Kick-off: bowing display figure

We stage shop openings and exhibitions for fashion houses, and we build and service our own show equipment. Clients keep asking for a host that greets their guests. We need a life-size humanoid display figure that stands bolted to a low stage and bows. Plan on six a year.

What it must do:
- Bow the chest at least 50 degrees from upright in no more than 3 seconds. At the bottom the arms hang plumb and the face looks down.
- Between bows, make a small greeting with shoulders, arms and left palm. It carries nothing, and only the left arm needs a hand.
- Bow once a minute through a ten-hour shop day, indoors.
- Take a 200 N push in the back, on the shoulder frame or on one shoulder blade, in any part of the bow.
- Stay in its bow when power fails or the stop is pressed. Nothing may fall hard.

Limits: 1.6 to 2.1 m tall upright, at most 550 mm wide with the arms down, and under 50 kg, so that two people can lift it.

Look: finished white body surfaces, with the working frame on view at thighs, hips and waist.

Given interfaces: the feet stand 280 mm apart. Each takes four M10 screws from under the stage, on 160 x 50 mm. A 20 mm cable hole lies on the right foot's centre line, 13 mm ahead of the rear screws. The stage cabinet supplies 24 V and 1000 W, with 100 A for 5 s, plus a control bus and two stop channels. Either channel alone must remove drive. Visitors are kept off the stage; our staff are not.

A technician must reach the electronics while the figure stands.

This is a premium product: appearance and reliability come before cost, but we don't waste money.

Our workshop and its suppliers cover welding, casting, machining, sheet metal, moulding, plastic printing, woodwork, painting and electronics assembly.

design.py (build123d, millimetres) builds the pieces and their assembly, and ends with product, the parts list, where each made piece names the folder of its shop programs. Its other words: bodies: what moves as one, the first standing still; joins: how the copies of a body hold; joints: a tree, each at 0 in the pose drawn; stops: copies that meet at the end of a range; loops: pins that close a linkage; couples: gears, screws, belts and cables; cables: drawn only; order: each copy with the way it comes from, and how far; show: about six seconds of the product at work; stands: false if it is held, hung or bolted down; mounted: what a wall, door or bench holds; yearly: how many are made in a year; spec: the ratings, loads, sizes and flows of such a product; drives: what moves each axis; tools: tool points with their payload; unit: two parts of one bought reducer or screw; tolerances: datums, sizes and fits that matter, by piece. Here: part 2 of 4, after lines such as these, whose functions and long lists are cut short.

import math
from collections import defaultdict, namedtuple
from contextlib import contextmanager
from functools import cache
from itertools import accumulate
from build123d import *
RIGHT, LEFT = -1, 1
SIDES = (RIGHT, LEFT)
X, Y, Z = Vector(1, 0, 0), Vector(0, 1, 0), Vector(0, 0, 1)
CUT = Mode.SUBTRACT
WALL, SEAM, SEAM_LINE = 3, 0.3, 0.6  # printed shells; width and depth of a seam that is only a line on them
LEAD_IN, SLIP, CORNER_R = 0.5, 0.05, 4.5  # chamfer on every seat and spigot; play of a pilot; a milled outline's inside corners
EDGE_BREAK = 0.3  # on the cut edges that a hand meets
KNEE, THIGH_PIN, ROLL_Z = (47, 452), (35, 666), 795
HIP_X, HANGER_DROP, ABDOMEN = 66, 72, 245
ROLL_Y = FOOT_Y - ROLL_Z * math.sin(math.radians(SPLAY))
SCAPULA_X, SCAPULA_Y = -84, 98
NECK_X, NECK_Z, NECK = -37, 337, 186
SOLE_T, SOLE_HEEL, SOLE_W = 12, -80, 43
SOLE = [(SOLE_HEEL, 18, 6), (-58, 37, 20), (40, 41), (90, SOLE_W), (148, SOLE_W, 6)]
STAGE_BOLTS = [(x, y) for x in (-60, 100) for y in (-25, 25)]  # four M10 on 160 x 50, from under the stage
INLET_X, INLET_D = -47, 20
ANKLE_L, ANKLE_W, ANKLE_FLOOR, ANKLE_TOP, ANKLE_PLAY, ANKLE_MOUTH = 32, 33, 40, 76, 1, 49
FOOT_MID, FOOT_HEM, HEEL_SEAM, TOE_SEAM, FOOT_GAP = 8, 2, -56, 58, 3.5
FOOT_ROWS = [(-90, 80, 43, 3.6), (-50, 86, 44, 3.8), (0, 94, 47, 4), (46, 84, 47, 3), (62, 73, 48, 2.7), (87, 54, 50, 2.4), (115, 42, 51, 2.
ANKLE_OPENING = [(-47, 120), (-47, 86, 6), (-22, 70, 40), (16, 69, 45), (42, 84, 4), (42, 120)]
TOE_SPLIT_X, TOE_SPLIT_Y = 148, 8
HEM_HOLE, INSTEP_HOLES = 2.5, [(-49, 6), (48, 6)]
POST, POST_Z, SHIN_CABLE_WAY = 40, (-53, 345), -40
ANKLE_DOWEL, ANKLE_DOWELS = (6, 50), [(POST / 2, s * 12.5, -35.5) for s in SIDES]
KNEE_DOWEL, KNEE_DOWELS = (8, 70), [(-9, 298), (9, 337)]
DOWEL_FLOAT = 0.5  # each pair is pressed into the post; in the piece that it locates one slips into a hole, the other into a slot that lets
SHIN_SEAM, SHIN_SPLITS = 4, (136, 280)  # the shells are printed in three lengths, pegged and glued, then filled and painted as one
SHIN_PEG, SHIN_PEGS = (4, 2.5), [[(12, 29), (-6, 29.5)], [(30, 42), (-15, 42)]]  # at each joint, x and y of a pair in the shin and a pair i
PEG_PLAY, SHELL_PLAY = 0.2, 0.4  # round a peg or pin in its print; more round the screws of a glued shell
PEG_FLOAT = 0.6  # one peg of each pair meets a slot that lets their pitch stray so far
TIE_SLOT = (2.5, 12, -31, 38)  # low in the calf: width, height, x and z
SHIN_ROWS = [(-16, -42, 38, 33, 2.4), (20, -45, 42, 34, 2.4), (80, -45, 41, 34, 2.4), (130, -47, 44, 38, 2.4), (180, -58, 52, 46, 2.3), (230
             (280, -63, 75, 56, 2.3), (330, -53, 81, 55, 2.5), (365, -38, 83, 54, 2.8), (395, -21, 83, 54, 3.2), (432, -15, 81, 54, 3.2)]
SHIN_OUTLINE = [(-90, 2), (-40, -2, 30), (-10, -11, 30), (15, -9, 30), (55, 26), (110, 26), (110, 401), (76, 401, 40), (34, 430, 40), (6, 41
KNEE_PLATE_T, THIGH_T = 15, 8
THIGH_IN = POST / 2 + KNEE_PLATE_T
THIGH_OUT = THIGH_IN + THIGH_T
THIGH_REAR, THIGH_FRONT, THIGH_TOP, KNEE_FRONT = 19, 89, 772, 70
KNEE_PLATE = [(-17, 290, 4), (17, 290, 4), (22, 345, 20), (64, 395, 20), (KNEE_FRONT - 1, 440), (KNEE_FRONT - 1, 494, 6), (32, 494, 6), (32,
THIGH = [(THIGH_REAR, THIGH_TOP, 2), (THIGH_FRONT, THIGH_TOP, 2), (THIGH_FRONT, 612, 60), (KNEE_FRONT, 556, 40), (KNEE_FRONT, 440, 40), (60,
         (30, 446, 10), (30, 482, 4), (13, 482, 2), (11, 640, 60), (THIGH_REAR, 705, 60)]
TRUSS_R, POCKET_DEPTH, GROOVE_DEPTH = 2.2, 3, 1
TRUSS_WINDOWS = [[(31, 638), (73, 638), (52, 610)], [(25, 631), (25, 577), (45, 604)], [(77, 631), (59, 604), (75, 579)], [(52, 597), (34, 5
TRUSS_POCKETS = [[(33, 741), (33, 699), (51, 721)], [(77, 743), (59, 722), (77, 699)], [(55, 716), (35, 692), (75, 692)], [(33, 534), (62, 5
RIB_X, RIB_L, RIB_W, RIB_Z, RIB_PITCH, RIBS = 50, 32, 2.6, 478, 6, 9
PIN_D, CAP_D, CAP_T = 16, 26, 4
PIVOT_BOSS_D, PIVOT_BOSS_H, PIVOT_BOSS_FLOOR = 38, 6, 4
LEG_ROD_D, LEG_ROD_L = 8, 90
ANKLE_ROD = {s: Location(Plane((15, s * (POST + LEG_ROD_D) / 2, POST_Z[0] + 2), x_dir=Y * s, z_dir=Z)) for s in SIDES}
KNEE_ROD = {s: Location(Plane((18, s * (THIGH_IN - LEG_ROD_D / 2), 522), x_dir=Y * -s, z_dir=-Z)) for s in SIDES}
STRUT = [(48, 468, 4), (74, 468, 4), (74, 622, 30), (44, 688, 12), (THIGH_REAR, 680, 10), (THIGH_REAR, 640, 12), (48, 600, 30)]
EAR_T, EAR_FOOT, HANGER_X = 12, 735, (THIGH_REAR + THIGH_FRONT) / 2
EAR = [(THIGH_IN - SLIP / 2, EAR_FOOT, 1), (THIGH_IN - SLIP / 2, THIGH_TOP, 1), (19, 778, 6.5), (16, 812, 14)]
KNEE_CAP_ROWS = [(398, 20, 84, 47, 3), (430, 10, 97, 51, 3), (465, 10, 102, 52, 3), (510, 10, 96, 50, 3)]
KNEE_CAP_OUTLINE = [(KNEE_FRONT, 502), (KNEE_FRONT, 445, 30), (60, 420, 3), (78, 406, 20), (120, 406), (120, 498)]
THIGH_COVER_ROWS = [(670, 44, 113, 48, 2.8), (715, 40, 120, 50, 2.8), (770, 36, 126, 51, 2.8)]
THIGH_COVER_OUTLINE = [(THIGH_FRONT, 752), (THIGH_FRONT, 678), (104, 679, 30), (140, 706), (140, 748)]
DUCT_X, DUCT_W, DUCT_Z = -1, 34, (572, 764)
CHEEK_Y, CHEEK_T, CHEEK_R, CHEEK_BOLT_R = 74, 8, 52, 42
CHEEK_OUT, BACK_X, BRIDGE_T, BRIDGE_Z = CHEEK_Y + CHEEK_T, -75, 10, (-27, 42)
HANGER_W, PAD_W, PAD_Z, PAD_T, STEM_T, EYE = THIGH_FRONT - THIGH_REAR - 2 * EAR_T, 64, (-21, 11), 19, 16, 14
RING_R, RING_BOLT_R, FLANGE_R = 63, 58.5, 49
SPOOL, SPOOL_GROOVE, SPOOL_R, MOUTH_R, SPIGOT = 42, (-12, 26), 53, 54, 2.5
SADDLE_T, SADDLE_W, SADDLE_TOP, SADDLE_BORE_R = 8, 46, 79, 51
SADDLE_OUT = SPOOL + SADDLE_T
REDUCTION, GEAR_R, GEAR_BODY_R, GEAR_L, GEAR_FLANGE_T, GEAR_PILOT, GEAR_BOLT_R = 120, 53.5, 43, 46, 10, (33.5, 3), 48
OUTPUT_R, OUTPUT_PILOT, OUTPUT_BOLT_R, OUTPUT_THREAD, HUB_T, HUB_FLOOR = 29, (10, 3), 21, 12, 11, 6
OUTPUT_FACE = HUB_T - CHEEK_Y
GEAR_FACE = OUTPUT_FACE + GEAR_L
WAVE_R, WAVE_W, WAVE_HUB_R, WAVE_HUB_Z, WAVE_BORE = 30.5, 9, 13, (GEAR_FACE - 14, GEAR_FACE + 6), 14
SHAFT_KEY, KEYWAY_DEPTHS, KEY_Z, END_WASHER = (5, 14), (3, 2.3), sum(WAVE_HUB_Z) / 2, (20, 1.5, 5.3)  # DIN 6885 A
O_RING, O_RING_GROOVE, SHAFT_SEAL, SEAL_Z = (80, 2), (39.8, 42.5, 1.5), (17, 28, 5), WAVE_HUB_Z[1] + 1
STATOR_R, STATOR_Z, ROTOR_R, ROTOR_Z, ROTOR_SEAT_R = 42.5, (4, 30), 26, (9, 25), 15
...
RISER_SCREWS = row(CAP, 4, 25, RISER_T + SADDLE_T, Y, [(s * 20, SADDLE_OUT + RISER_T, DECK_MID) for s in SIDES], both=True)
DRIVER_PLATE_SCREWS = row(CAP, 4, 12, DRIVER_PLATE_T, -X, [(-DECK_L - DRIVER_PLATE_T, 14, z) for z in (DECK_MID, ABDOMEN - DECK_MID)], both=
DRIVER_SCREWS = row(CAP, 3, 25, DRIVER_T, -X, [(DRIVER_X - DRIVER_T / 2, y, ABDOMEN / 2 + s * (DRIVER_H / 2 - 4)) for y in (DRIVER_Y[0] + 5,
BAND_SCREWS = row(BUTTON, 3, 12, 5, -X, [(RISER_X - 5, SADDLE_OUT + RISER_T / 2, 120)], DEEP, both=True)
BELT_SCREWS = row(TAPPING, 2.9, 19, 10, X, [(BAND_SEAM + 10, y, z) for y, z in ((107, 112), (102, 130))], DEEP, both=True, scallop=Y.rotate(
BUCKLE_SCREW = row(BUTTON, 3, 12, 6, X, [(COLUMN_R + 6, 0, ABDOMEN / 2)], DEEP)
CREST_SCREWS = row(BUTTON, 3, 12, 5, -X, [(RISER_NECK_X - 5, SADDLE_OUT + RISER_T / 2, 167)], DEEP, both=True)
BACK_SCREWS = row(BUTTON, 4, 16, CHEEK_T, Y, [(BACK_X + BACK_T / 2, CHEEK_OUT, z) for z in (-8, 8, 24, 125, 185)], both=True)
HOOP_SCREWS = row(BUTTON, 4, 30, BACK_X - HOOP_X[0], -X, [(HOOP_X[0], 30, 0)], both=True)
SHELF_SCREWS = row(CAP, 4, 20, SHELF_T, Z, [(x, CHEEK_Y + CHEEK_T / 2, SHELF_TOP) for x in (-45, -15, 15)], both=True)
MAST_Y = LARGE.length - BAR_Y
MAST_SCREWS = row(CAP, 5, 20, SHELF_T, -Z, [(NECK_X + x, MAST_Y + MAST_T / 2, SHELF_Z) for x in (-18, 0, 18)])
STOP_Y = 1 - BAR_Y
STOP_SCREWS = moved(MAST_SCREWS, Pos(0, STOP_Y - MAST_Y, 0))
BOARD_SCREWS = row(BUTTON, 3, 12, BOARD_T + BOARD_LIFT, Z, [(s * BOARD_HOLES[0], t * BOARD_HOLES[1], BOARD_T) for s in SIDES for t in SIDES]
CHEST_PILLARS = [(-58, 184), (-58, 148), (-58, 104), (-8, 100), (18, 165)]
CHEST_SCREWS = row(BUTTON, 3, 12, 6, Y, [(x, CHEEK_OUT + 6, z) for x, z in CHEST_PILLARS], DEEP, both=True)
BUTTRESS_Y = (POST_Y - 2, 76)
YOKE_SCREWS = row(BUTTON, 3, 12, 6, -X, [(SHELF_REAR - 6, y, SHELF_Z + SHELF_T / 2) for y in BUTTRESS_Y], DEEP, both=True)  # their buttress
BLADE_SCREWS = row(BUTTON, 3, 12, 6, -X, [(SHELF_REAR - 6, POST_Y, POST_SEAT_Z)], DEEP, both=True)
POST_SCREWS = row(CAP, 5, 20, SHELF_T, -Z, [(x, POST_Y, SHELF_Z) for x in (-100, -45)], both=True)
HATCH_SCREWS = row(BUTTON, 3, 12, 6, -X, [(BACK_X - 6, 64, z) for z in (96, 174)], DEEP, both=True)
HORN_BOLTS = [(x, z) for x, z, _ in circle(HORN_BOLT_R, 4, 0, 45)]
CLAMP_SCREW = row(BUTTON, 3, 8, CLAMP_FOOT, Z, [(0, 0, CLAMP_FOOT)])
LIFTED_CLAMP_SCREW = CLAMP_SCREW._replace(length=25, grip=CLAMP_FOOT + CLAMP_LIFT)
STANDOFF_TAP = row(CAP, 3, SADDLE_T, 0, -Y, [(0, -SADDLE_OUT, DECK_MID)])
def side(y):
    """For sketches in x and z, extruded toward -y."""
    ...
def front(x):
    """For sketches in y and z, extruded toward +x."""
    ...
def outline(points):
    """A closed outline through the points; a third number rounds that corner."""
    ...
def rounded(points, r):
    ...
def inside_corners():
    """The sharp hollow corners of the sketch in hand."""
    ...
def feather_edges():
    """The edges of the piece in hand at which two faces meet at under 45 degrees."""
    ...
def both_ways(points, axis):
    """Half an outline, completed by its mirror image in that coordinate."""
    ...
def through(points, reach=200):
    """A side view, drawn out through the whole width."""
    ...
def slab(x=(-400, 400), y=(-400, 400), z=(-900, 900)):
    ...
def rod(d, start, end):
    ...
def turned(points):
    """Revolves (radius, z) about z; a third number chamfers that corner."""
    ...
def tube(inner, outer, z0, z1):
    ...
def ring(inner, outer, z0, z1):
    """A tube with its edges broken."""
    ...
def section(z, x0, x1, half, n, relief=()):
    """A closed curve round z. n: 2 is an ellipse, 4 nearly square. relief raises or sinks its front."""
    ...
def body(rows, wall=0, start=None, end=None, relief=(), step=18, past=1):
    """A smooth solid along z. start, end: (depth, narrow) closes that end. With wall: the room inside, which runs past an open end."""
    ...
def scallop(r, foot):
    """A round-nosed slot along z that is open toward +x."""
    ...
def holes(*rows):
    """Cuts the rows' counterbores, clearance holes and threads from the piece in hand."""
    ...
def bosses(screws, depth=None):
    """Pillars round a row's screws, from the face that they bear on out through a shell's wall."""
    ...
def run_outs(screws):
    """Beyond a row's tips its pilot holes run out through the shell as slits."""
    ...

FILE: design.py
def axle_hole(x, z, y, t):
    """A neck axle's hole in a plate from y to y + t, with a lead-in on both faces."""
    r, lead = NECK_BEARING[0] / 2, 0.3
    return turned([(0, y), (r + lead, y), (r, y + lead), (r, y + t - lead), (r + lead, y + t), (0, y + t)]).moved(lying(x, z))


def pilot(drum, at, z):
    """The hole for an actuator's spigot, at its back (z = 0) or at its output."""
    return tube(0, drum.pilot / 2 + 0.1, z - 12, z + 12).moved(at)


def one_side(screws, s):
    return screws._replace(seats=[seat for seat in screws.seats if seat.position.Y * s > 0])


def lying(x, z):
    """The place of a turned piece whose axis runs along y."""
    return Pos(x, 0, z) * ACROSS


def bend(corner, out, up, t, r, span):
    """A quarter bend in sheet t on an inner radius r. corner is the sharp outer corner, out runs along one leg toward it, up along the other from it; span is measured along out x up."""
    centre = Vector(corner) + (up - out) * (r + t)
    plane = Plane(centre, x_dir=out, z_dir=out.cross(up))
    return (tube(r, r + t, *span) & slab((0, 50), (-50, 0))).moved(Location(plane))


def opposite(piece):
    with BuildPart() as part:
        add(mirror(piece, Plane.XZ, mode=Mode.PRIVATE))
    return part.part


# Feet


def make_sole_plate():
    with BuildPart() as part:
        with BuildSketch():
            add(outline(both_ways(SOLE, 1)))
            with Locations((INLET_X, 0)):
                Circle(INLET_D / 2 + 0.1, mode=CUT)
            with Locations(*STAGE_BOLTS):
                Circle(10 / 2, mode=CUT)
        extrude(amount=SOLE_T)
        holes(SOLE_SCREWS, INLET_SCREWS, TOE_SCREWS, HEEL_SCREWS)
    return part.part


def hole_and_slot(d, first, second):
    """Two faces: the slip hole of one dowel, and the slot of the other along the line between them."""
    first, second = Vector(first), Vector(second)
    return [Pos(first) * Circle(d / 2 + SEAT_PLAY / 2, mode=Mode.PRIVATE), SlotCenterPoint(second, second + (second - first).normalized() * DOWEL_FLOAT, d + SLIP, mode=Mode.PRIVATE)]


def make_ankle_block():
    with BuildPart() as part:
        with BuildSketch(Plane.XY.offset(SOLE_T)):
            RectangleRounded(2 * ANKLE_L, 2 * ANKLE_W, 2)
        extrude(amount=ANKLE_TOP - SOLE_T)
        add(slab((-POST / 2, POST / 2 + ANKLE_PLAY), z=(ANKLE_FLOOR, ANKLE_TOP)), mode=CUT)
        add(slab((0, ANKLE_L), (-ANKLE_MOUTH / 2, ANKLE_MOUTH / 2), (ANKLE_FLOOR, ANKLE_TOP)), mode=CUT)  # the post comes in from the front
        with BuildSketch(TILT[RIGHT] * front(-POST / 2).location):
            add(hole_and_slot(ANKLE_DOWEL[0], *[p[1:] for p in ANKLE_DOWELS]))
        extrude(amount=-ANKLE_L, mode=CUT)
        tapped_through = INSTEP_SCREWS._replace(length=INSTEP_SCREWS.grip + ANKLE_W - ANKLE_MOUTH / 2)
        holes(SOLE_SCREWS, tapped_through, moved(ANKLE_BOLTS, TILT[RIGHT]))
    return part.part


@cache
def foot_shell():
    rows = [(x, FOOT_MID - top, top - FOOT_MID, half, n) for x, top, half, n in FOOT_ROWS]
    laid, ends = Location(Plane((0, 0, FOOT_MID), x_dir=Z, z_dir=X)), dict(start=(32, 1), end=(52, 1), step=8)
    with BuildPart() as room:
        add(body(rows, WALL, **ends).moved(laid))
        add(bosses(INSTEP_SCREWS) + bosses(ARCH_SCREW, DEEP) + bosses(TOE_SCREWS) + bosses(HEEL_SCREWS), mode=CUT)
    with BuildPart() as part:
        add(body(rows, **ends).moved(laid))
        add(room.part, mode=CUT)
        add(slab(z=(FOOT_HEM, 200)), mode=Mode.INTERSECT)
    return part.part


def make_heel_cap():
    with BuildPart() as part:
        add(foot_shell())
        add(slab((-200, HEEL_SEAM - FOOT_GAP / 2)), mode=Mode.INTERSECT)
        holes(HEEL_SCREWS)
    return part.part


def instep_cover(s):
    with BuildPart() as part:
        add(foot_shell())
        add(slab((HEEL_SEAM + FOOT_GAP / 2, TOE_SEAM - FOOT_GAP / 2), (0, s * 100)), mode=Mode.INTERSECT)
        add([through(ANKLE_OPENING), *[rod(HEM_HOLE, (x, 0, z), (x, s * 100, z)) for x, z in INSTEP_HOLES]], mode=CUT)
        holes(INSTEP_SCREWS, ARCH_SCREW)
    return part.part


def make_right_instep_cover():
    return instep_cover(RIGHT)


def make_left_instep_cover():
    return instep_cover(LEFT)


@cache
def make_right_toe_cap():
    with BuildPart() as part:
        add(foot_shell())
        add(slab((TOE_SEAM + FOOT_GAP / 2, 300)), mode=Mode.INTERSECT)
        with BuildSketch():
            with Locations((TOE_SPLIT_X + 40, TOE_SPLIT_Y)):
                SlotOverall(80, 2.5)
        extrude(amount=60, mode=CUT)
        holes(TOE_SCREWS)
    return part.part


def make_left_toe_cap():
    return opposite(make_right_toe_cap())


# Shins


def make_shin_post():
    with BuildPart() as part:
        with BuildSketch(Plane.XY.offset(POST_Z[0])):
            Rectangle(POST, POST)
        extrude(amount=POST_Z[1] - POST_Z[0])
        add([rod(ANKLE_DOWEL[0], p, Vector(p) - X * POST) for p in ANKLE_DOWELS] + [rod(KNEE_DOWEL[0], (x, -POST, z), (x, POST, z)) for x, z in KNEE_DOWELS], mode=CUT)
        holes(ANKLE_BOLTS._replace(nut=True), KNEE_BOLTS, SHIN_SCREWS, *[moved(LEG_ROD_SCREWS, at) for at in ANKLE_ROD.values()])
    return part.part


def make_leg_rod():
    with BuildPart() as part:
        add(tube(0, LEG_ROD_D / 2, 0, LEG_ROD_L).rotate(Axis.Z, 90))
        holes(LEG_ROD_SCREWS)
    return part.part


@cache
def shin_shell():
    with BuildPart() as room:
        add(body(SHIN_ROWS, WALL))
        add([slab(z=(z - WALL, z + WALL)) - slab((SHIN_CABLE_WAY, POST / 2 + SEAM), (-POST / 2 - SEAM, POST / 2 + SEAM)) for z in SHIN_SPLITS], mode=CUT)
        add(bosses(SHIN_SCREWS) + bosses(CALF_SCREWS, DEEP), mode=CUT)
    with BuildPart() as part:
        add(body(SHIN_ROWS))
        add(room.part, mode=CUT)
        add(through(SHIN_OUTLINE), mode=Mode.INTERSECT)
        holes(SHIN_SCREWS, CALF_SCREWS)
        add([tube(0, (CLEARANCE[SHIN_SCREWS.d] + SHELL_PLAY) / 2, -SHIN_SCREWS.grip, 0).moved(seat) for seat in SHIN_SCREWS.seats] + run_outs(CALF_SCREWS), mode=CUT)
        with BuildSketch(side(0)):
            with Locations(TIE_SLOT[2:]):
                SlotOverall(TIE_SLOT[1], TIE_SLOT[0], rotation=90)
        extrude(amount=60, both=True, mode=CUT)
    return part.part


def shin_length(way, k):
    """The middle length carries the pegs; the other two have a hole for the right one and a slot for the left."""
    d, length = SHIN_PEG
    places = [Pos(x, s * y, z) * turn for z, pairs, turn in zip(SHIN_SPLITS, SHIN_PEGS, (FLIP_X, WORLD)) for x, y in pairs for s in SIDES if way * (x - SHIN_SEAM) > 0]
    with BuildPart() as part:
        add(shin_shell())
        add(slab((SHIN_SEAM, way * 200), z=(-100, *SHIN_SPLITS, 500)[k:k + 2]), mode=Mode.INTERSECT)
        if k == 1:
            add([turned([(0, 0), (d / 2, 0), (d / 2, length, LEAD_IN), (0, length)]).moved(at) for at in places])
        else:
            hole, slot = places[k:k + 2]
            with BuildSketch(hole):
                Circle((d + PEG_PLAY) / 2)
            with BuildSketch(slot):
                SlotCenterToCenter(2 * PEG_FLOAT, d + PEG_PLAY, rotation=90)
            extrude(amount=WALL, mode=CUT)
    return part.part


def make_lower_shin_shell():
    return shin_length(1, 0)


def make_middle_shin_shell():
    return shin_length(1, 1)


def make_upper_shin_shell():
    return shin_length(1, 2)


def make_lower_calf_shell():
    return shin_length(-1, 0)


def make_middle_calf_shell():
    return shin_length(-1, 1)


def make_upper_calf_shell():
    return shin_length(-1, 2)


# Knees and thighs


@cache
def make_left_knee_plate():
    with BuildPart() as part:
        with BuildSketch(side(THIGH_IN)):
            add(outline(KNEE_PLATE))
            with Locations(KNEE):
                Circle(PIN_D / 2, mode=CUT)
            add(hole_and_slot(KNEE_DOWEL[0], *KNEE_DOWELS), mode=CUT)
        extrude(amount=KNEE_PLATE_T)
        holes(KNEE_BOLTS, KNEE_SCREWS, STRUT_SCREWS)
    return part.part


def make_right_knee_plate():
    return opposite(make_left_knee_plate())


def make_knee_strut():
    with BuildPart() as part:
        with BuildSketch(side(POST / 2)):
            add(outline(STRUT))
            with Locations(THIGH_PIN):
                Circle(PIN_D / 2, mode=CUT)
        extrude(amount=POST)
        holes(STRUT_SCREWS, DUCT_SCREWS)
    return part.part


@cache
def make_left_thigh_plate():
    with BuildPart() as part:
        with BuildSketch(side(THIGH_OUT)):
            add(outline(THIGH))
            add([rounded(window, TRUSS_R) for window in TRUSS_WINDOWS], mode=CUT)
            with Locations(KNEE, THIGH_PIN):
                Circle(PIN_D / 2, mode=CUT)
        extrude(amount=THIGH_T)
        with BuildSketch(side(THIGH_OUT)):
            add([rounded(pocket, TRUSS_R) for pocket in TRUSS_POCKETS])
        extrude(amount=POCKET_DEPTH, mode=CUT)
        with BuildSketch(side(THIGH_OUT)):
            with Locations(*[(RIB_X, RIB_Z + k * RIB_PITCH) for k in range(RIBS)]):
                SlotOverall(RIB_L, RIB_W)
        extrude(amount=GROOVE_DEPTH, mode=CUT)
        holes(KNEE_SCREWS, KNEE_CAP_SCREWS, COVER_SCREWS, moved(LEG_ROD_SCREWS, KNEE_ROD[LEFT]), EAR_SCREWS, EAR_BOLTS[LEFT])
    return part.part


def make_right_thigh_plate():
    return opposite(make_left_thigh_plate())


def make_leg_pin():
    end, r = THIGH_OUT - 0.1, (PIN_D - SLIP) / 2
    with BuildPart() as part:
        add(turned([(0, -end), (r, -end, 1), (r, end, 1), (0, end)]))
        holes(PIN_SCREW, moved(PIN_SCREW, FLIP_X))
    return part.part


def make_pin_cap():
    with BuildPart() as part:
        add(turned([(0, THIGH_OUT), (CAP_D / 2, THIGH_OUT), (CAP_D / 2, THIGH_OUT + CAP_T, 1), (0, THIGH_OUT + CAP_T)]))
        holes(PIN_SCREW)
    return part.part


def make_pivot_boss():
    hole, recess, floor, top = CLEARANCE[BOSS_SCREW.d] / 2, CAP_D / 2 + 0.2, THIGH_OUT + PIVOT_BOSS_FLOOR, THIGH_OUT + PIVOT_BOSS_H
    with BuildPart() as part:
        add(turned([(hole, THIGH_OUT), (PIVOT_BOSS_D / 2, THIGH_OUT), (PIVOT_BOSS_D / 2, top, 1.5), (recess, top, LEAD_IN), (recess, floor), (hole, floor)]))
    return part.part


def hip_ear(back, way, *rows):
    with BuildPart() as part:
        with BuildSketch(front(back)):
            add(outline(both_ways(EAR, 0)))
        extrude(amount=way * EAR_T)
        chamfer(faces().sort_by(Axis.X)[::way][-1].edges(), LEAD_IN)
        holes(ROLL_BOLT, *rows)
    return part.part


def make_hip_ear():
    return hip_ear(THIGH_REAR, 1, EAR_SCREWS, REST_PIN, DUCT_SCREWS, moved(CLAMP_SCREW, THIGH_CLAMP))


def make_front_hip_ear():
    return hip_ear(THIGH_FRONT, -1, EAR_BOLTS[LEFT])


def leg_guard(rows, view, screws):
    with BuildPart() as room:
        add(body(rows, WALL))
        add(bosses(screws), mode=CUT)
    with BuildPart() as part:
        add(body(rows))
        add(room.part, mode=CUT)
        add(through(view), mode=Mode.INTERSECT)
        holes(screws)
    return part.part


def make_knee_cap():
    return leg_guard(KNEE_CAP_ROWS, KNEE_CAP_OUTLINE, KNEE_CAP_SCREWS)


def make_thigh_cover():
    return leg_guard(THIGH_COVER_ROWS, THIGH_COVER_OUTLINE, COVER_SCREWS)


def make_cable_duct():
    with BuildPart() as part:
        with BuildSketch(Plane.XY.offset(DUCT_Z[0])):
            add(outline(both_ways([(DUCT_X, DUCT_W, 6), (THIGH_REAR, DUCT_W)], 1)))
            add(outline(both_ways([(DUCT_X + WALL, DUCT_W - WALL, 3), (THIGH_REAR + 1, DUCT_W - WALL)], 1)), mode=CUT)
        extrude(amount=DUCT_Z[1] - DUCT_Z[0])
        add([boss & slab((DUCT_X + 1, THIGH_REAR)) for boss in bosses(DUCT_SCREWS)])
        holes(DUCT_SCREWS)
    return part.part


# Hips


def make_hip_hanger():
    with BuildPart() as part:
        with BuildSketch(side(-CHEEK_OUT)):
            add(outline(both_ways([(HANGER_W / 2, -HANGER_DROP - EYE, 1), (HANGER_W / 2, PAD_Z[0], 6.5), (PAD_W / 2, PAD_Z[0], 2), (PAD_W / 2, PAD_Z[1], 3)], 0)))
        extrude(amount=PAD_T)
        add(slab(y=(-CHEEK_OUT - STEM_T, -200), z=(-200, PAD_Z[0] - 1)), mode=CUT)
        with BuildSketch(side(-CHEEK_OUT)):
            with Locations((0, -HANGER_DROP)):
                RectangleRounded(HANGER_W, 2 * EYE, 1)
        extrude(amount=ROLL_Y - CHEEK_OUT - EYE)
        holes(HANGER_SCREWS, HANGER_DOWELS, moved(ROLL_BOLT, Pos(-HANGER_X, -ROLL_Y, -HANGER_DROP - ROLL_Z)))
    return part.part


def make_hip_cheek():
    with BuildPart() as part:
        with BuildSketch(side(-CHEEK_Y)):
            Circle(CHEEK_R)
            add(outline([(BACK_X - 1, BRIDGE_Z[0], 2), (0, BRIDGE_Z[0]), (0, BRIDGE_Z[1]), (BACK_X - 1, BRIDGE_Z[1], 2)]))
        extrude(amount=CHEEK_T)
        holes(CHEEK_SCREWS, FLANGE_DOWELS, BRIDGE_SCREWS, moved(HANGER_SCREWS, HANGER_AT[RIGHT]), moved(HANGER_DOWELS, HANGER_AT[RIGHT]))
    return part.part


def make_hip_bridge():
    with BuildPart() as part:
        with BuildSketch(front(BACK_X)):
            with Locations((0, sum(BRIDGE_Z) / 2)):
                Rectangle(2 * CHEEK_Y, BRIDGE_Z[1] - BRIDGE_Z[0])
                RectangleRounded(84, 34, 10, mode=CUT)
        extrude(amount=BRIDGE_T)
        holes(BRIDGE_SCREWS)
    return part.part


# Hip and waist joint: made pieces

ON_AXIS = ACROSS.inverse()
JOURNAL_R, SEAT_R, BEARING_W = (MOTOR_BEARING[0] + PRESS) / 2, (MOTOR_BEARING[1] + SEAT_PLAY) / 2, MOTOR_BEARING[2]
FLANGE_HOLES = moved(SPINE_SCREWS, ON_AXIS), moved(FLANGE_DOWELS._replace(length=CHEEK_OUT - SUPPORT_Z), ON_AXIS)
HUB_PIN_HOLE = rod(CROSS_PIN[0], (-20, 0, HUB_PIN_Z), (20, 0, HUB_PIN_Z))
KEY_FLOOR = WAVE_BORE / 2 - KEYWAY_DEPTHS[0]

def make_motor_housing():
    """The reducer's pilot, the shaft seal and the front bearing sit in one web: with the bearing's and the hub's play the wave generator runs within 0.045, and its coupling takes that up."""
    web, land, seal, mouth = FRONT_BEARING_Z + BEARING_W, SEAT_R - 2, SHAFT_SEAL[1] / 2, SPOOL - SPIGOT - 0.5
    with BuildPart() as part:
        add(turned([(MOUTH_R, -SPOOL, LEAD_IN), (RING_R, -SPOOL, LEAD_IN), (RING_R, SPOOL_GROOVE[0], EDGE_BREAK), (SPOOL_R, SPOOL_GROOVE[0]), (SPOOL_R, SPOOL_GROOVE[1]), (RING_R, SPOOL_GROOVE[1], EDGE_BREAK), (RING_R, SPOOL, LEAD_IN),
                    (MOUTH_R, SPOOL, LEAD_IN), (MOUTH_R, mouth), (SHIELD_R, mouth, LEAD_IN), (SHIELD_R, SHIELD_Z[0]), (STATOR_R, SHIELD_Z[0], LEAD_IN), (STATOR_R, STATOR_Z[0]), (STATOR_R - 2, STATOR_Z[0]),
                    (STATOR_R - 2, web), (SEAT_R, web, LEAD_IN), (SEAT_R, FRONT_BEARING_Z), (land, FRONT_BEARING_Z), (land, SEAL_Z + SHAFT_SEAL[2]), (seal, SEAL_Z + SHAFT_SEAL[2]), (seal, SEAL_Z, LEAD_IN),
                    (GEAR_PILOT[0], SEAL_Z), (GEAR_PILOT[0], GEAR_FACE, LEAD_IN), (MOUTH_R, GEAR_FACE)]))
        holes(moved(radial(RING_SCREWS, 2), ON_AXIS), GEAR_SCREWS, END_SCREWS, SHIELD_SCREWS)
    return part.part


def make_shaft_key():
    with BuildPart() as part:
        with BuildSketch(front(KEY_FLOOR)):
            with Locations((0, KEY_Z)):
                SlotOverall(SHAFT_KEY[1], SHAFT_KEY[0], rotation=90)
        extrude(amount=SHAFT_KEY[0])
    return part.part


def make_rotor_shaft():
    wave, brake, shoulder, seat = WAVE_BORE / 2 - 0.005, BRAKE_BORE / 2 - 0.015, JOURNAL_R + 1.5, ROTOR_SEAT_R - BOND / 2
    start, inner, key = WAVE_HUB_Z[0] + 0.5, FRONT_BEARING_Z + BEARING_W, make_shaft_key()
    with BuildPart() as part:
        add(turned([(0, start), (wave, start, LEAD_IN), (wave, WAVE_HUB_Z[1]), (JOURNAL_R, WAVE_HUB_Z[1], LEAD_IN), (JOURNAL_R, inner), (shoulder, inner), (shoulder, ROTOR_Z[0] - 3),
                    (seat + 3, ROTOR_Z[0] - 3), (seat + 3, ROTOR_Z[0]), (seat, ROTOR_Z[0]), (seat, ROTOR_Z[1], LEAD_IN), (shoulder, ROTOR_Z[1]), (shoulder, REAR_BEARING_Z), (JOURNAL_R, REAR_BEARING_Z),
                    (JOURNAL_R, BRAKE_Z[0] + 2, LEAD_IN), (brake, BRAKE_Z[0] + 2), (brake, SHAFT_END, LEAD_IN), (0, SHAFT_END)]).rotate(Axis.Z, 135))
        add(tube(0, MAGNET[0] / 2 + SLIP, MAGNET_Z[0], SHAFT_END), mode=CUT)
        add([key, HUB_PIN_HOLE], mode=CUT)
        holes(WAVE_SCREW)
    return part.part


def make_bearing_shield():
    floor, rim, pad = REAR_BEARING_Z + BEARING_W + WAVE_SPRING_GAP, SHIELD_R - SEAT_PLAY / 2, BRAKE_R + 1
    with BuildPart() as part:
        add(turned([(SEAT_R, REAR_BEARING_Z, LEAD_IN), (SHIELD_BOSS_R, REAR_BEARING_Z, LEAD_IN), (SHIELD_BOSS_R, SHIELD_Z[0]), (rim, SHIELD_Z[0], LEAD_IN), (rim, SHIELD_Z[1]), (pad, SHIELD_Z[1]),
                    (pad, BRAKE_Z[0], LEAD_IN), (WAVE_SPRING[0] / 2, BRAKE_Z[0]), (WAVE_SPRING[0] / 2, floor), (SEAT_R, floor)]))
        add(scallop(NOTCH_W / 2, 0).moved(Pos(LEAD_R, 0, 0)), mode=CUT)
        holes(SHIELD_SCREWS, END_SCREWS, BRAKE_SCREWS)
    return part.part


def make_end_cover():
    rim, flange, stub, end = SHIELD_R - SEAT_PLAY / 2, SHIELD_Z[1] + COVER_FLANGE, (SUPPORT_BEARING[0] + PRESS) / 2, SUPPORT_Z + SUPPORT_BEARING[2]
    with BuildPart() as part:
        add(turned([(COVER_BORE_R, SHIELD_Z[1], LEAD_IN), (rim, SHIELD_Z[1], LEAD_IN), (rim, flange), (COVER_R, flange), (COVER_R, COVER_TOP, 1), (stub + 2.5, COVER_TOP), (stub + 2.5, SUPPORT_Z), (stub, SUPPORT_Z),
                    (stub, end, LEAD_IN), (STUB_BORE_R - 1.5, end), (STUB_BORE_R - 1.5, HOLDER_Z[1]), (STUB_BORE_R, HOLDER_Z[1]), (STUB_BORE_R, COVER_CEILING, LEAD_IN), (COVER_BORE_R, COVER_CEILING)]))
        add(slab((BRAKE_R, RING_R), (-NOTCH_W / 2, NOTCH_W / 2), (0, COVER_CEILING)), mode=CUT)
        holes(END_SCREWS)
    return part.part


def make_encoder_holder():
    """Carries the motor's and the joint's encoder back to back in the cover's stub, with a slot for their leads."""
    with BuildPart() as part:
        add(turned([(0, HOLDER_Z[0]), (STUB_BORE_R - SLIP, HOLDER_Z[0]), (STUB_BORE_R - SLIP, HOLDER_Z[1], LEAD_IN), (0, HOLDER_Z[1])]))
        add([tube(0, ENCODER[0] / 2 + SLIP, z, z + ENCODER[1]) for z in ENCODER_Z], mode=CUT)
        add(slab((STUB_BORE_R - HOLDER_SLOT[1], STUB_BORE_R), [s * HOLDER_SLOT[0] / 2 for s in SIDES]), mode=CUT)
    return part.part


def make_output_hub():
    spigot, floor = OUTPUT_PILOT[0] - SEAT_PLAY / 2, OUTPUT_FACE - HUB_FLOOR
    with BuildPart() as part:
        add(turned([(0, floor), (OUTPUT_R, floor), (OUTPUT_R, -CHEEK_Y, LEAD_IN), (FLANGE_R, -CHEEK_Y, LEAD_IN), (FLANGE_R, OUTPUT_FACE, LEAD_IN), (spigot, OUTPUT_FACE),
                    (spigot, OUTPUT_FACE + OUTPUT_PILOT[1], LEAD_IN), (0, OUTPUT_FACE + OUTPUT_PILOT[1])]))
        holes(HUB_SCREWS, FLANGE_HOLES[0]._replace(length=CHEEK_T + HUB_T), FLANGE_HOLES[1])
    return part.part


def make_bearing_carrier():
    seat, floor, magnet, pocket = (SUPPORT_BEARING[1] + SEAT_PLAY) / 2, SUPPORT_Z + SUPPORT_BEARING[2] + SUPPORT_FLOAT, MAGNET[0] / 2 + SLIP, MAGNET_Z[1] + MAGNET[1]
    with BuildPart() as part:
        add(turned([(seat, SUPPORT_Z, LEAD_IN), (FLANGE_R, SUPPORT_Z, 1), (FLANGE_R, CHEEK_Y, LEAD_IN), (0, CHEEK_Y), (0, pocket), (magnet, pocket), (magnet, floor), (seat, floor)]))
        holes(*FLANGE_HOLES)
    return part.part


def make_saddle():
    with BuildPart() as part:
        with BuildSketch(side(-SPOOL)):
            add(outline(both_ways([(SADDLE_W, 0), (SADDLE_W, SADDLE_TOP, 2)], 0)))
            Circle(RING_R)
            fillet(inside_corners(), 8)
        extrude(amount=SADDLE_T)
        with BuildSketch(side(-SPOOL)):
            Circle(MOUTH_R - SLIP / 2)
        extrude(amount=-SPIGOT)
        add(rod(2 * SADDLE_BORE_R, (0, 0, 0), (0, -SADDLE_OUT, 0)), mode=CUT)
        holes(RING_SCREWS, SADDLE_SCREWS, SADDLE_DOWELS, RISER_SCREWS, STANDOFF_TAP)
    return part.part


def make_deck():
    with BuildPart() as part:
        with BuildSketch(Plane.XY.offset(DECK_Z)):
            RectangleRounded(2 * DECK_L, 2 * DECK_W, 5)
        extrude(amount=DECK_T)
        add(tube(0, COLUMN_BORE_R - SLIP / 2, DECK_TOP, DECK_TOP + DECK_SPIGOT))
        add(tube(0, DECK_BORE / 2, 0, 200), mode=CUT)
        holes(radial(SADDLE_SCREWS, 2), radial(SADDLE_DOWELS, 2), radial(DRIVER_PLATE_SCREWS, 2), COLUMN_SCREWS, COLUMN_DOWEL, RISER_SCREWS)
    return part.part


def make_column():
    low, high, seat = DECK_TOP, ABDOMEN - DECK_TOP, DECK_SPIGOT + 1
    with BuildPart() as part:
        add(turned([(COLUMN_BORE_R, low, LEAD_IN), (COLUMN_R, low, LEAD_IN), (COLUMN_R, high, LEAD_IN), (COLUMN_BORE_R, high, LEAD_IN), (COLUMN_BORE_R, high - seat), (COLUMN_TUBE / 2, high - seat),
                    (COLUMN_TUBE / 2, low + seat), (COLUMN_BORE_R, low + seat)]).rotate(Axis.Z, 60))
        holes(BUCKLE_SCREW, *[moved(ends, at) for ends in (COLUMN_SCREWS, COLUMN_DOWEL) for at in (WORLD, UPPER_DECK)])
    return part.part


def make_driver_plate():
    with BuildPart() as part:
        with BuildSketch(front(-DECK_L)):
            with Locations((sum(DRIVER_Y) / 2, ABDOMEN / 2)):
                RectangleRounded(DRIVER_Y[1] - DRIVER_Y[0], ABDOMEN - 2 * DECK_Z + 2, 3)
        extrude(amount=-DRIVER_PLATE_T)
        holes(DRIVER_PLATE_SCREWS, DRIVER_SCREWS)
    return part.part


# Hip and waist joint: bought pieces

CUP_R, CUP_Z = WAVE_R + 0.8, OUTPUT_FACE + 16


def make_reducer_ring():
    nose, flange, spigot, (groove_in, groove_out, deep) = OUTPUT_FACE + 2, GEAR_FACE - GEAR_FLANGE_T, GEAR_PILOT[0] - SEAT_PLAY / 2, O_RING_GROOVE
    with BuildPart() as part:
        add(turned([(OUTPUT_R + 0.1, nose), (GEAR_BODY_R, nose, 1), (GEAR_BODY_R, flange), (GEAR_R, flange, LEAD_IN), (GEAR_R, GEAR_FACE, LEAD_IN), (groove_out, GEAR_FACE), (groove_out, GEAR_FACE - deep),
                    (groove_in, GEAR_FACE - deep), (groove_in, GEAR_FACE), (spigot, GEAR_FACE), (spigot, GEAR_FACE + GEAR_PILOT[1], LEAD_IN), (CUP_R + 0.1, GEAR_FACE + GEAR_PILOT[1]),
                    (CUP_R + 0.1, CUP_Z - 0.1), (OUTPUT_R + 0.1, CUP_Z - 0.1)]))
        holes(GEAR_SCREWS)
    return part.part


def make_reducer_output():
    recess = OUTPUT_FACE + OUTPUT_PILOT[1] + 1
    with BuildPart() as part:
        add(turned([(0, recess), (OUTPUT_PILOT[0], recess), (OUTPUT_PILOT[0], OUTPUT_FACE, LEAD_IN), (OUTPUT_R, OUTPUT_FACE, LEAD_IN), (OUTPUT_R, CUP_Z), (CUP_R, CUP_Z), (CUP_R, GEAR_FACE),
                    (WAVE_R + 0.2, GEAR_FACE), (WAVE_R + 0.2, CUP_Z + 2), (0, CUP_Z + 2)]))
        holes(HUB_SCREWS)
    return part.part


def make_wave_generator():
    bore, (start, end) = WAVE_BORE / 2, WAVE_HUB_Z
    with BuildPart() as part:
        add(turned([(bore, start), (WAVE_HUB_R, start), (WAVE_HUB_R, GEAR_FACE - WAVE_W), (WAVE_R, GEAR_FACE - WAVE_W, LEAD_IN), (WAVE_R, GEAR_FACE), (WAVE_HUB_R, GEAR_FACE), (WAVE_HUB_R, end), (bore, end, 0.3)]))
        add(slab((0, bore + KEYWAY_DEPTHS[1]), [s * (SHAFT_KEY[0] + SEAT_PLAY) / 2 for s in SIDES]), mode=CUT)
    return part.part


def make_o_ring():
    with BuildPart() as part:
        Torus(sum(O_RING) / 2, O_RING[1] / 2)
    return part.part


def make_shaft_seal():
    """Its lip faces the grease; lip and rim are drawn into the shaft and the bore that they press on."""
    lip, rim, w = SHAFT_SEAL[0] / 2 - 0.2, SHAFT_SEAL[1] / 2 + 0.1, SHAFT_SEAL[2]
    with BuildPart() as part:
        add(turned([(lip + 0.8, 0.5), (lip + 2.2, 0.5), (lip + 2.2, w - 1.5), (rim - 1.5, w - 1.5), (rim - 1.5, 0), (rim, 0), (rim, w, LEAD_IN), (lip + 1, w), (lip, 2), (lip, 1.2)]))
    return part.part


def make_wave_spring():
    """Three waves, drawn into the bearing that they press on."""
    (bore, d, t), rise = WAVE_SPRING, WAVE_SPRING_GAP + WAVE_SPRING_SQUEEZE - WAVE_SPRING[2]
    strip = side(0) * Wire.make_polygon([(bore / 2, -t), (d / 2, -t), (d / 2, 0), (bore / 2, 0)])
    with BuildPart() as part:
        for start in (0, 180):
            add(Solid.make_loft([Rot(0, 0, a) * Pos(0, 0, -rise * math.sin(math.radians(1.5 * a)) ** 2) * strip for a in range(start, start + 181, 15)], ruled=True))
    return part.part


def make_stator():
    with BuildPart() as part:
        add(ring(ROTOR_R + 0.5, STATOR_R - BOND / 2, *STATOR_Z))
    return part.part


def make_rotor():
    with BuildPart() as part:
        add(ring(ROTOR_SEAT_R, ROTOR_R, *ROTOR_Z))
    return part.part


def make_brake():
    with BuildPart() as part:
        add(tube(CROSS_PIN[1] / 2 + 0.3, BRAKE_R, *BRAKE_Z))
        holes(BRAKE_SCREWS)
    return part.part


def make_brake_hub():
    with BuildPart() as part:
        add(ring(BRAKE_BORE / 2, CROSS_PIN[1] / 2, BRAKE_Z[0] + 2, BRAKE_Z[1]))
        add(HUB_PIN_HOLE, mode=CUT)
    return part.part


def make_servo_driver():
    rear, middle = DRIVER_X - DRIVER_T / 2, (sum(DRIVER_Y) / 2, ABDOMEN / 2)
    with BuildPart() as part:
        with BuildSketch(front(rear)):
            with Locations(middle):
                RectangleRounded(DRIVER_Y[1] - DRIVER_Y[0], DRIVER_H, 2)
        extrude(amount=DRIVER_T)
        with BuildSketch(front(rear)):
            with Locations(middle), GridLocations(5, 0, 8, 1):
                Rectangle(2.5, DRIVER_H - 8)  # cooling fins
        extrude(amount=2, mode=CUT)
        for s in SIDES:  # keyed sockets
            with BuildSketch(Plane((DRIVER_X, 0, middle[1] + s * DRIVER_H / 2), x_dir=X, z_dir=Z)):
                for name, at in DRIVER_SOCKETS.items():
                    with Locations(at):
                        Rectangle(14 if name == "motor" else 4, 8)
            extrude(amount=-s * 0.5, mode=CUT)
            with BuildSketch(side(DRIVER_Y[0])):
                with Locations(*[(DRIVER_X, middle[1] + s * z) for z in DRIVER_INLETS.values()]):
                    Rectangle(16, 8)
            extrude(amount=-0.5, mode=CUT)
        holes(DRIVER_SCREWS)
    return part.part


def make_dowel(d, length):
    with BuildPart() as part:
        add(turned([(0, 0), (d / 2, 0, d / 10), (d / 2, length, d / 10), (0, length)]))
    return part.part


def make_round(d, length, bore=0):
    with BuildPart() as part:
        add(ring(bore / 2, d / 2, 0, length) if bore else turned([(0, 0), (d / 2, 0, 0.2), (d / 2, length, 0.2), (0, length)]))
    return part.part


def make_spring_pin(d, length):
    with BuildPart() as part:
        add(ring(0.3 * d, d / 2 + PIN_SQUEEZE, 0, length))
        add(slab((0, d), (-0.2, 0.2)), mode=CUT)
    return part.part


def make_cable_clamp(bore):
    x, z = clamp_eye(bore)
    with BuildPart() as part:
        with BuildSketch(side(CLAMP_W / 2)):
            add(outline([(-CLAMP_TAIL, 0), (x - 1, 0), (x - 1, CLAMP_FOOT), (-CLAMP_TAIL, CLAMP_FOOT)]))
            with Locations((x, z)):
                Circle(z)
                Circle(bore / 2, mode=CUT)
        extrude(amount=CLAMP_W)
        holes(CLAMP_SCREW)
    return part.part


def make_standoff():
    flats, length = STANDOFF
    with BuildPart() as part:
        with BuildSketch():
            RegularPolygon(flats / 2, 6, major_radius=False)
        extrude(amount=-length)
        add(tube(0, CLAMP_SCREW.d / 2, -length - STANDOFF_STUD, -length))
        add(tube(0, CLAMP_SCREW.d / 2, -CLAMP_SCREW.length, 0), mode=CUT)
    return part.part


def make_bearing_rings(size, split):
    return make_round(split, size[2], size[0]), make_round(size[1], size[2], split)


# Pelvis


def make_band_riser():
    with BuildPart() as part:
        with BuildSketch(side(-SADDLE_OUT)):
            add(outline(RISER))
        extrude(amount=RISER_T)
        holes(RISER_SCREWS, BAND_SCREWS, CREST_SCREWS, moved(LIFTED_CLAMP_SCREW._replace(length=LIFTED_CLAMP_SCREW.grip + RISER_T), PELVIS_CLAMP))
    return part.part


@cache
def pelvic_band():
    with BuildPart() as room:
        add(body(BAND_ROWS, WALL))
        add(bosses(BAND_SCREWS) + bosses(BELT_SCREWS, DEEP) + bosses(BUCKLE_SCREW), mode=CUT)
    with BuildPart() as part:
        add(body(BAND_ROWS))
        add(room.part, mode=CUT)
        add(through(BAND_OUTLINE), mode=Mode.INTERSECT)
        holes(BAND_SCREWS, BELT_SCREWS, BUCKLE_SCREW)
        add(run_outs(BELT_SCREWS), mode=CUT)
    return part.part


def make_front_band():
    with BuildPart() as part:
        add(pelvic_band())
        add(slab((BAND_SEAM, 200)), mode=Mode.INTERSECT)
        add(slab((BAND_LINE, BAND_LINE + SEAM_LINE)) - body(BAND_ROWS, SEAM_LINE / 2), mode=CUT)  # shallow, as it lies along the print's layers
    return part.part


def make_rear_band():
    with BuildPart() as part:
        add(pelvic_band())
        add(slab((-200, BAND_SEAM)), mode=Mode.INTERSECT)
    return part.part


def make_crest_band():
    with BuildPart() as room:
        add(body(CREST_ROWS, WALL + 1))
        add(bosses(CREST_SCREWS), mode=CUT)
    with BuildPart() as part:
        add(body(CREST_ROWS))
        add(room.part, mode=CUT)
        add(through(CREST_OUTLINE), mode=Mode.INTERSECT)
        holes(CREST_SCREWS)
    return part.part


# Chest


def make_spine_plate():
    with BuildPart() as part:
        with BuildSketch(side(-CHEEK_Y)):
            Circle(CHEEK_R)
            add(outline(SPINE))
            add([outline(window) for window in SPINE_WINDOWS], mode=CUT)
        extrude(amount=CHEEK_T)
        holes(SPINE_SCREWS, FLANGE_DOWELS, BACK_SCREWS, SHELF_SCREWS, CHEST_SCREWS, moved(CHEST_SCREWS, Pos(0, -CHEEK_Y - CHEEK_OUT, 0)), moved(CLAMP_SCREW, CHEST_CLAMP))
    return part.part


def make_back_plate():
    with BuildPart() as part:
        with BuildSketch(front(BACK_X)):
            with Locations((0, (BACK_FOOT + SHELF_Z) / 2)):
                Rectangle(2 * CHEEK_Y, SHELF_Z - BACK_FOOT)
            with Locations((0, BOARD_Z), (0, 66)):
                RectangleRounded(80, 40, 10, mode=CUT)
        extrude(amount=BACK_T)
        tapped_through = [HATCH_SCREWS, *[moved(HOOP_SCREWS, Pos(0, 0, z)) for z in HOOP_Z]]
        holes(BACK_SCREWS, moved(BOARD_SCREWS, BOARD_AT), *[screws._replace(length=screws.grip + BACK_T) for screws in tapped_through])
    return part.part


def make_rib_hoop():
    depth = HOOP_X[1] - HOOP_X[0]
    with BuildPart() as part:
        with BuildSketch(Plane.XY.offset(-HOOP_H / 2)):
            with Locations((sum(HOOP_X) / 2, 0)):
                RectangleRounded(depth, 2 * HOOP_W, HOOP_R)
                RectangleRounded(depth - 2 * HOOP_T, 2 * (HOOP_W - HOOP_T), HOOP_R - HOOP_T, mode=CUT)
            with Locations(*[(BACK_X, seat.position.Y) for seat in HOOP_SCREWS.seats]):
                Rectangle(HOOP_SCREWS.grip, HOOP_PAD, align=(Align.MAX, Align.CENTER))
            fillet(inside_corners(), 3)
        extrude(amount=HOOP_H)
        holes(HOOP_SCREWS)
    return part.part


def make_shoulder_shelf():
    r = LARGE.d / 2 + 1
    with BuildPart() as part:
        with BuildSketch(Plane.XY.offset(SHELF_Z)):
            add(outline(both_ways([(SHELF_REAR, SCAPULA_Y + r, r), (SCAPULA_X + r - 5, SCAPULA_Y + r, r), (-35, CHEEK_OUT + 2, 10), (SHELF_FRONT, CHEEK_OUT + 2, 5)], 1)))
            with Locations((-24, 8)):
                RectangleRounded(76, 38, 10, mode=CUT)
            with Locations((-94, 0)):
                RectangleRounded(22, 80, 8, mode=CUT)
        extrude(amount=SHELF_T)
        add([pilot(LARGE, SCAPULA_DRUM[s], 0) for s in SIDES], mode=CUT)
        holes(SHELF_SCREWS, MAST_SCREWS, STOP_SCREWS, YOKE_SCREWS, POST_SCREWS, *[behind(LARGE, SCAPULA_DRUM[s] * Rot(0, 0, SCAPULA_SOCKET * s), SHELF_T) for s in SIDES])
    return part.part


def make_shoulder_post():
    with BuildPart() as part:
        with BuildSketch(side(MAST_T / 2 - POST_Y)):
            add(outline([(SHELF_REAR, SHELF_TOP), (POST_FRONT, SHELF_TOP), (POST_FRONT, POST_TOP, 3), (SHELF_REAR, POST_TOP, 3)]))
            with Locations(((SHELF_REAR + POST_FRONT) / 2, (SHELF_TOP + POST_TOP) / 2)):
                RectangleRounded(*POST_WINDOW, 12, mode=CUT)
        extrude(amount=MAST_T)
        holes(POST_SCREWS, BLADE_SCREWS, moved(CLAMP_SCREW, ARM_CLAMP[RIGHT]), moved(LIFTED_CLAMP_SCREW, POST_CLAMP))
    return part.part


def make_neck_mast():
    with BuildPart() as part:
        with BuildSketch(side(MAST_Y + MAST_T)):
            with Locations((NECK_X, NECK_Z)):
                Circle(MAST_W)
                Rectangle(2 * MAST_W, NECK_Z - SHELF_TOP, align=(Align.CENTER, Align.MAX))
            with Locations((NECK_X, (SHELF_TOP + NECK_Z) / 2)):
                SlotOverall(60, 26, rotation=90, mode=CUT)
        extrude(amount=MAST_T)
        add(pilot(LARGE, NECK_DRUM, 0), mode=CUT)
        holes(MAST_SCREWS, behind(LARGE, NECK_DRUM, MAST_T))
    return part.part


def make_neck_stop():
    (inner, outer, wide), face = HORN, BUFFER[0] / 2
    corners = [Vector(x, -r).rotate(Axis.Z, (NECK_TRAVEL[1] - NECK_TRAVEL[0]) / 2) for x, r in ((face + wide, outer + wide), (face + wide, inner), (face, inner), (face, outer), (-wide, outer))]
    with BuildPart() as part:
        with BuildSketch(side(STOP_Y + MAST_T)):
            with Locations((NECK_X, NECK_Z)):
                add(outline(both_ways([(MAST_W, SHELF_TOP - NECK_Z), (MAST_W, -outer - 2 * wide, 20), *[(p.X, p.Y, 3) for p in corners]], 0)))
            with Locations((NECK_X, SHELF_TOP + 40)):
                SlotOverall(40, 30, rotation=90, mode=CUT)
        extrude(amount=MAST_T)
        holes(STOP_SCREWS)
    return part.part


def make_power_board():
    with BuildPart() as part:
        with BuildSketch():
            Rectangle(BOARD_L, BOARD_W)
            with GridLocations(2 * BOARD_HOLES[0], 2 * BOARD_HOLES[1], 2, 2):
                Circle(3.2 / 2, mode=CUT)
        extrude(amount=BOARD_T)
    return part.part


@cache
def chest_body(wall=0):
    return body(CHEST_ROWS, wall, end=(56, 0.3), relief=CHEST_RELIEF, step=14)


def hatch_opening(play):
    return Solid.extrude(front(BACK_X) * outline(both_ways([(HATCH_W + play, 0), (HATCH_W + play, HATCH_TOP + play, 8 + play)], 0)), -X * 100)


def pillar_webs():
    with BuildPart() as part:
        with BuildSketch(side(-WEB_Y)):
            for a, b in zip(CHEST_PILLARS, CHEST_PILLARS[1:] + CHEST_PILLARS[:1]):
                SlotCenterPoint((Vector(a) + Vector(b)) / 2, b, WALL)
        extrude(amount=60)
    return part.part


def make_back_hatch():
    with BuildPart() as room:
        add(chest_body(WALL))
        add(bosses(HATCH_SCREWS), mode=CUT)
    with BuildPart() as part:
        add(chest_body())
        add(hatch_opening(0), mode=Mode.INTERSECT)
        add(room.part, mode=CUT)
        add(through(CHEST_HEM), mode=CUT)
        holes(HATCH_SCREWS)
    return part.part

@cache
def chest_shell():
    screws, rear_screws, blade_screw = (one_side(screws, RIGHT) for screws in (CHEST_SCREWS, YOKE_SCREWS, BLADE_SCREWS))
    webs, behind_all = pillar_webs(), -160
    ribs = [through([*BLADE_RIB, (behind_all, BLADE_RIB[-1][1]), (behind_all, SHELF_Z)], BLADE_RIB_T / 2).moved(Pos(0, -POST_Y, 0)), slab((behind_all, EDGE_RIB_X), (-WALL - CHEST_GAP / 2, 1), (SHELF_Z, 400))]
    ribs += [slab((behind_all, CROSS_RIB_X), (-200, 1), (z - WALL / 2, z + WALL / 2)) for z in CROSS_RIB_Z]
    _, x0, x1, half, n = CHEST_ROWS[3]
    inner, outer = BOSS_R - BUTTRESS_Y[0], -BOSS_R - BUTTRESS_Y[1]
    with BuildPart() as room:
        add(chest_body(WALL))
        add(slab(z=(CHEST_SPLIT - CHEST_FLANGE, CHEST_SPLIT + CHEST_FLANGE)) - Solid.extrude(Face(section(0, x0 + 10, x1 - 12, half - 9, n)), Z * 400) - slab((SCAPULA_X, CHEST_FLANGE_END)), mode=CUT)
        add([*bosses(screws), *bosses(blade_screw, BLADE_SCREWS.grip - 0.1), *ribs], mode=CUT)
        with BuildSketch(front(SHELF_REAR - 0.1)):  # the buttress slides in along the shelf's edge
            add(outline([(outer, CHEST_SPLIT), (inner, CHEST_SPLIT), (inner, SHELF_TOP, BOSS_R), (outer, SHELF_TOP, BOSS_R)]))
        extrude(amount=-DEEP, mode=CUT)
        add(webs, mode=CUT)
    with BuildPart() as part:
        add(chest_body())
        add(room.part, mode=CUT)
        add(slab(y=(-200, -CHEST_GAP / 2)), mode=Mode.INTERSECT)
        add(through(CHEST_HEM), mode=CUT)
        add(through(ARMHOLE, 70).moved(Pos(0, -130, 0)), mode=CUT)
        with BuildSketch(Plane(Pos(COLLAR_AT) * Rot(0, COLLAR_TILT, 0)).offset(-25)):
            RectangleRounded(*COLLAR)
        extrude(amount=120, mode=CUT)
        with BuildSketch(front(0)):
            add(outline(both_ways(STERNUM, 0)))
        extrude(amount=120, mode=CUT)
        add(hatch_opening(2 * SEAM), mode=CUT)
        fillet(feather_edges(), RIM_R)
        holes(screws, rear_screws, blade_screw)
        add([tube(0, (CHEST_PIN[0] + PEG_PLAY) / 2, CHEST_SPLIT - CHEST_PIN[1] / 2, CHEST_SPLIT + CHEST_PIN[1] / 2 + LEAD_IN).moved(Pos(x, y, 0)) for x, y in CHEST_PINS], mode=CUT)
    return part.part


@cache
def make_right_flank():
    with BuildPart() as cutter:
        with BuildSketch(side(-WEB_Y)):
            with Locations(*CHEST_PILLARS[:3]):
                SlotOverall(*FLANK_SLIT[:2])
        extrude(amount=60)
        add(chest_body(FLANK_SLIT[2]), mode=CUT)
    slits = cutter.part
    with BuildPart() as part:
        add(chest_shell())
        add(slab(z=(0, CHEST_SPLIT)), mode=Mode.INTERSECT)
        add(slab((FLANK_SEAM, FLANK_SEAM + SEAM_LINE), (-200, -WEB_Y), (0, CHEST_SPLIT)) - chest_body(SEAM_LINE), mode=CUT)
        add(slits, mode=CUT)
        add([rod(HEM_HOLE, (x, -WEB_Y, z), (x, -200, z)) for x, z in FLANK_HOLES], mode=CUT)
    return part.part


@cache
def make_right_yoke():
    with BuildPart() as part:
        add(chest_shell())
        add(slab(z=(CHEST_SPLIT, 500)), mode=Mode.INTERSECT)
    return part.part


def make_left_flank():
    return opposite(make_right_flank())


def make_left_yoke():
    return opposite(make_right_yoke())


# Bought actuators


def drum_taps(drum):
    """The tapped holes of the case and of the output, each from its mouth to its floor."""
    return ([((x, y, 0), (x, y, DRUM_THREAD)) for x, y, _ in circle(drum.rear_r, 4, 0, 45)],
            [((x, y, drum.length), (x, y, drum.length - DRUM_THREAD)) for x, y, _ in circle(drum.front_r, 4, 0, 45)])


SERVO_TAPS = [((s * SERVO_W / 2, 0, z), (s * (SERVO_W / 2 - 6), 0, z)) for s in SIDES for z in SERVO_HOLES]
HORN_TAPS = [((x, s * HORN_Y, z), (x, s * (HORN_Y - 5), z)) for s in SIDES for x, z in HORN_BOLTS]


def make_drum_case(drum):
    r, top, bore = drum.d / 2, drum.length - DRUM_FLANGE_T, drum.flange / 2 + 0.1
    with BuildPart() as part:
        add(turned([(0, -DRUM_PILOT_H), (drum.pilot / 2, -DRUM_PILOT_H, LEAD_IN), (drum.pilot / 2, 0), (r, 0, 1), (r, top - 12), (r - 0.6, top - 12), (r - 0.6, top - 10), (r, top - 10), (r, top, LEAD_IN),
                    (bore, top), (bore, top - 8), (0, top - 8)]))
        if drum is LARGE:
            add(slab((-r, -r + 3), [s * SOCKET_FLAT[0] / 2 for s in SIDES], [SOCKET_Z + s * SOCKET_FLAT[1] / 2 for s in SIDES]))
            add([plug_nose().moved(socket_at(s)) for s in SIDES], mode=CUT)
        else:
            high, wide, long, rear = SMALL_SOCKET
            add(slab((-r - high, -r + 3), (-wide / 2, wide / 2), (rear, rear + long)))
            add(slab((-r - high + 1, -r - 1), (1 - wide / 2, wide / 2 - 1), (rear, rear + 0.5)), mode=CUT)
        add([rod(drum.thread, *tap) for tap in drum_taps(drum)[0]], mode=CUT)
    return part.part


def socket_at(s):
    """The mouth of a large drum's socket, with z out of it and x away from its neighbour."""
    return Location(Plane((-LARGE.d / 2, s * SOCKET_Y, SOCKET_Z), x_dir=Y * s, z_dir=-X))


def plug_nose():
    (w, h), deep, key = [v / 2 for v in SOCKET[:2]], SOCKET[2], 1.5
    return Solid.extrude(outline([(-w, -h), (w, -h), (w, h - key), (w - key, h), (key - w, h), (-w, h - key)]), -Z * deep)


def make_plug(angled):
    with BuildPart() as part:
        with BuildSketch():
            RectangleRounded(*PLUG[:2], 1)
        extrude(amount=PLUG[2])
        chamfer(edges().group_by(Axis.Z)[-1], LEAD_IN)
        add(plug_nose())
        if angled:
            add(rod(BRANCH_BUNDLE, (0, 0, PLUG_OUTLET), (PLUG[0] / 2 + 1, 0, PLUG_OUTLET)))  # the wires' sleeve
    return part.part


def make_bumper():
    with BuildPart() as part:
        Cylinder(BUMPER[0] / 2, BUMPER[1], align=(Align.CENTER, Align.CENTER, Align.MIN))
    return part.part


def make_lead_bush():
    with BuildPart() as part:
        with BuildSketch():
            SlotOverall(*LEAD_SLOT, rotation=90)
        extrude(amount=-BAR_T)
        with BuildSketch():
            SlotOverall(*[size + 2 * BUSH_WALL for size in LEAD_SLOT], rotation=90)
        extrude(amount=BUSH_WALL)
        with BuildSketch():
            SlotOverall(*[size - 2 * BUSH_WALL for size in LEAD_SLOT], rotation=90)
        extrude(amount=BAR_T, both=True, mode=CUT)
    return part.part


def make_drum_output(drum):
    low = drum.length - DRUM_FLANGE_T - 7.9
    with BuildPart() as part:
        add(turned([(0, low), (drum.flange / 2, low), (drum.flange / 2, drum.length, LEAD_IN), (drum.pilot / 2, drum.length), (drum.pilot / 2, drum.length + DRUM_PILOT_H, LEAD_IN), (0, drum.length + DRUM_PILOT_H)]))
        add([rod(drum.thread, *tap) for tap in drum_taps(drum)[1]], mode=CUT)
    return part.part


def make_servo_case():
    with BuildPart() as part:
        with BuildSketch(side(SERVO_D / 2)):
            with Locations((0, SERVO_L / 2 - SERVO_END)):
                RectangleRounded(SERVO_W, SERVO_L, 3)
            Circle(4.1, mode=CUT)
        extrude(amount=SERVO_D)
        for s in SIDES:
            add(rod(HORN_D + 0.2, (0, s * (HORN_Y - 6.1), 0), (0, s * HORN_Y, 0)), mode=CUT)
            add([rod(4.5, (t * 13, s * (SERVO_D / 2 - 1), SERVO_L - SERVO_END - 4), (t * 13, s * HORN_Y, SERVO_L - SERVO_END - 4)) for t in SIDES], mode=CUT)
            add(slab((-9, 9), (s * (SERVO_D / 2 - 0.6), s * HORN_Y), SERVO_LID_Z), mode=CUT)  # a sunk lid
        add([slab((-SERVO_W, 0.5 - SERVO_W / 2), (-11, 11), (SERVO_SOCKET_Z - 4, SERVO_SOCKET_Z + 4)), slab((-4, 4), (-6, 6), (SERVO_L - SERVO_END - 0.5, SERVO_L))], mode=CUT)  # keyed sockets
        add([rod(3, *tap) for tap in SERVO_TAPS], mode=CUT)
    return part.part


def make_servo_horn():
    with BuildPart() as part:
        add([rod(8, (0, -HORN_Y, 0), (0, HORN_Y, 0)), *[rod(HORN_D, (0, s * (HORN_Y - 6), 0), (0, s * HORN_Y, 0)) for s in SIDES]])
        add([rod(3, *tap) for tap in HORN_TAPS], mode=CUT)
    return part.part


def make_inlet():
    with BuildPart() as part:
        add(turned([(0, 1), (INLET_D / 2, 1, LEAD_IN), (INLET_D / 2, SOLE_T + 12, 1), (0, SOLE_T + 12)]))
        with BuildSketch(Plane.XY.offset(SOLE_T)):
            SlotOverall(39, 24, rotation=90)
        extrude(amount=INLET_SCREWS.grip)
        holes(moved(INLET_SCREWS, Pos(-INLET_X, 0, 0)))
    return part.part
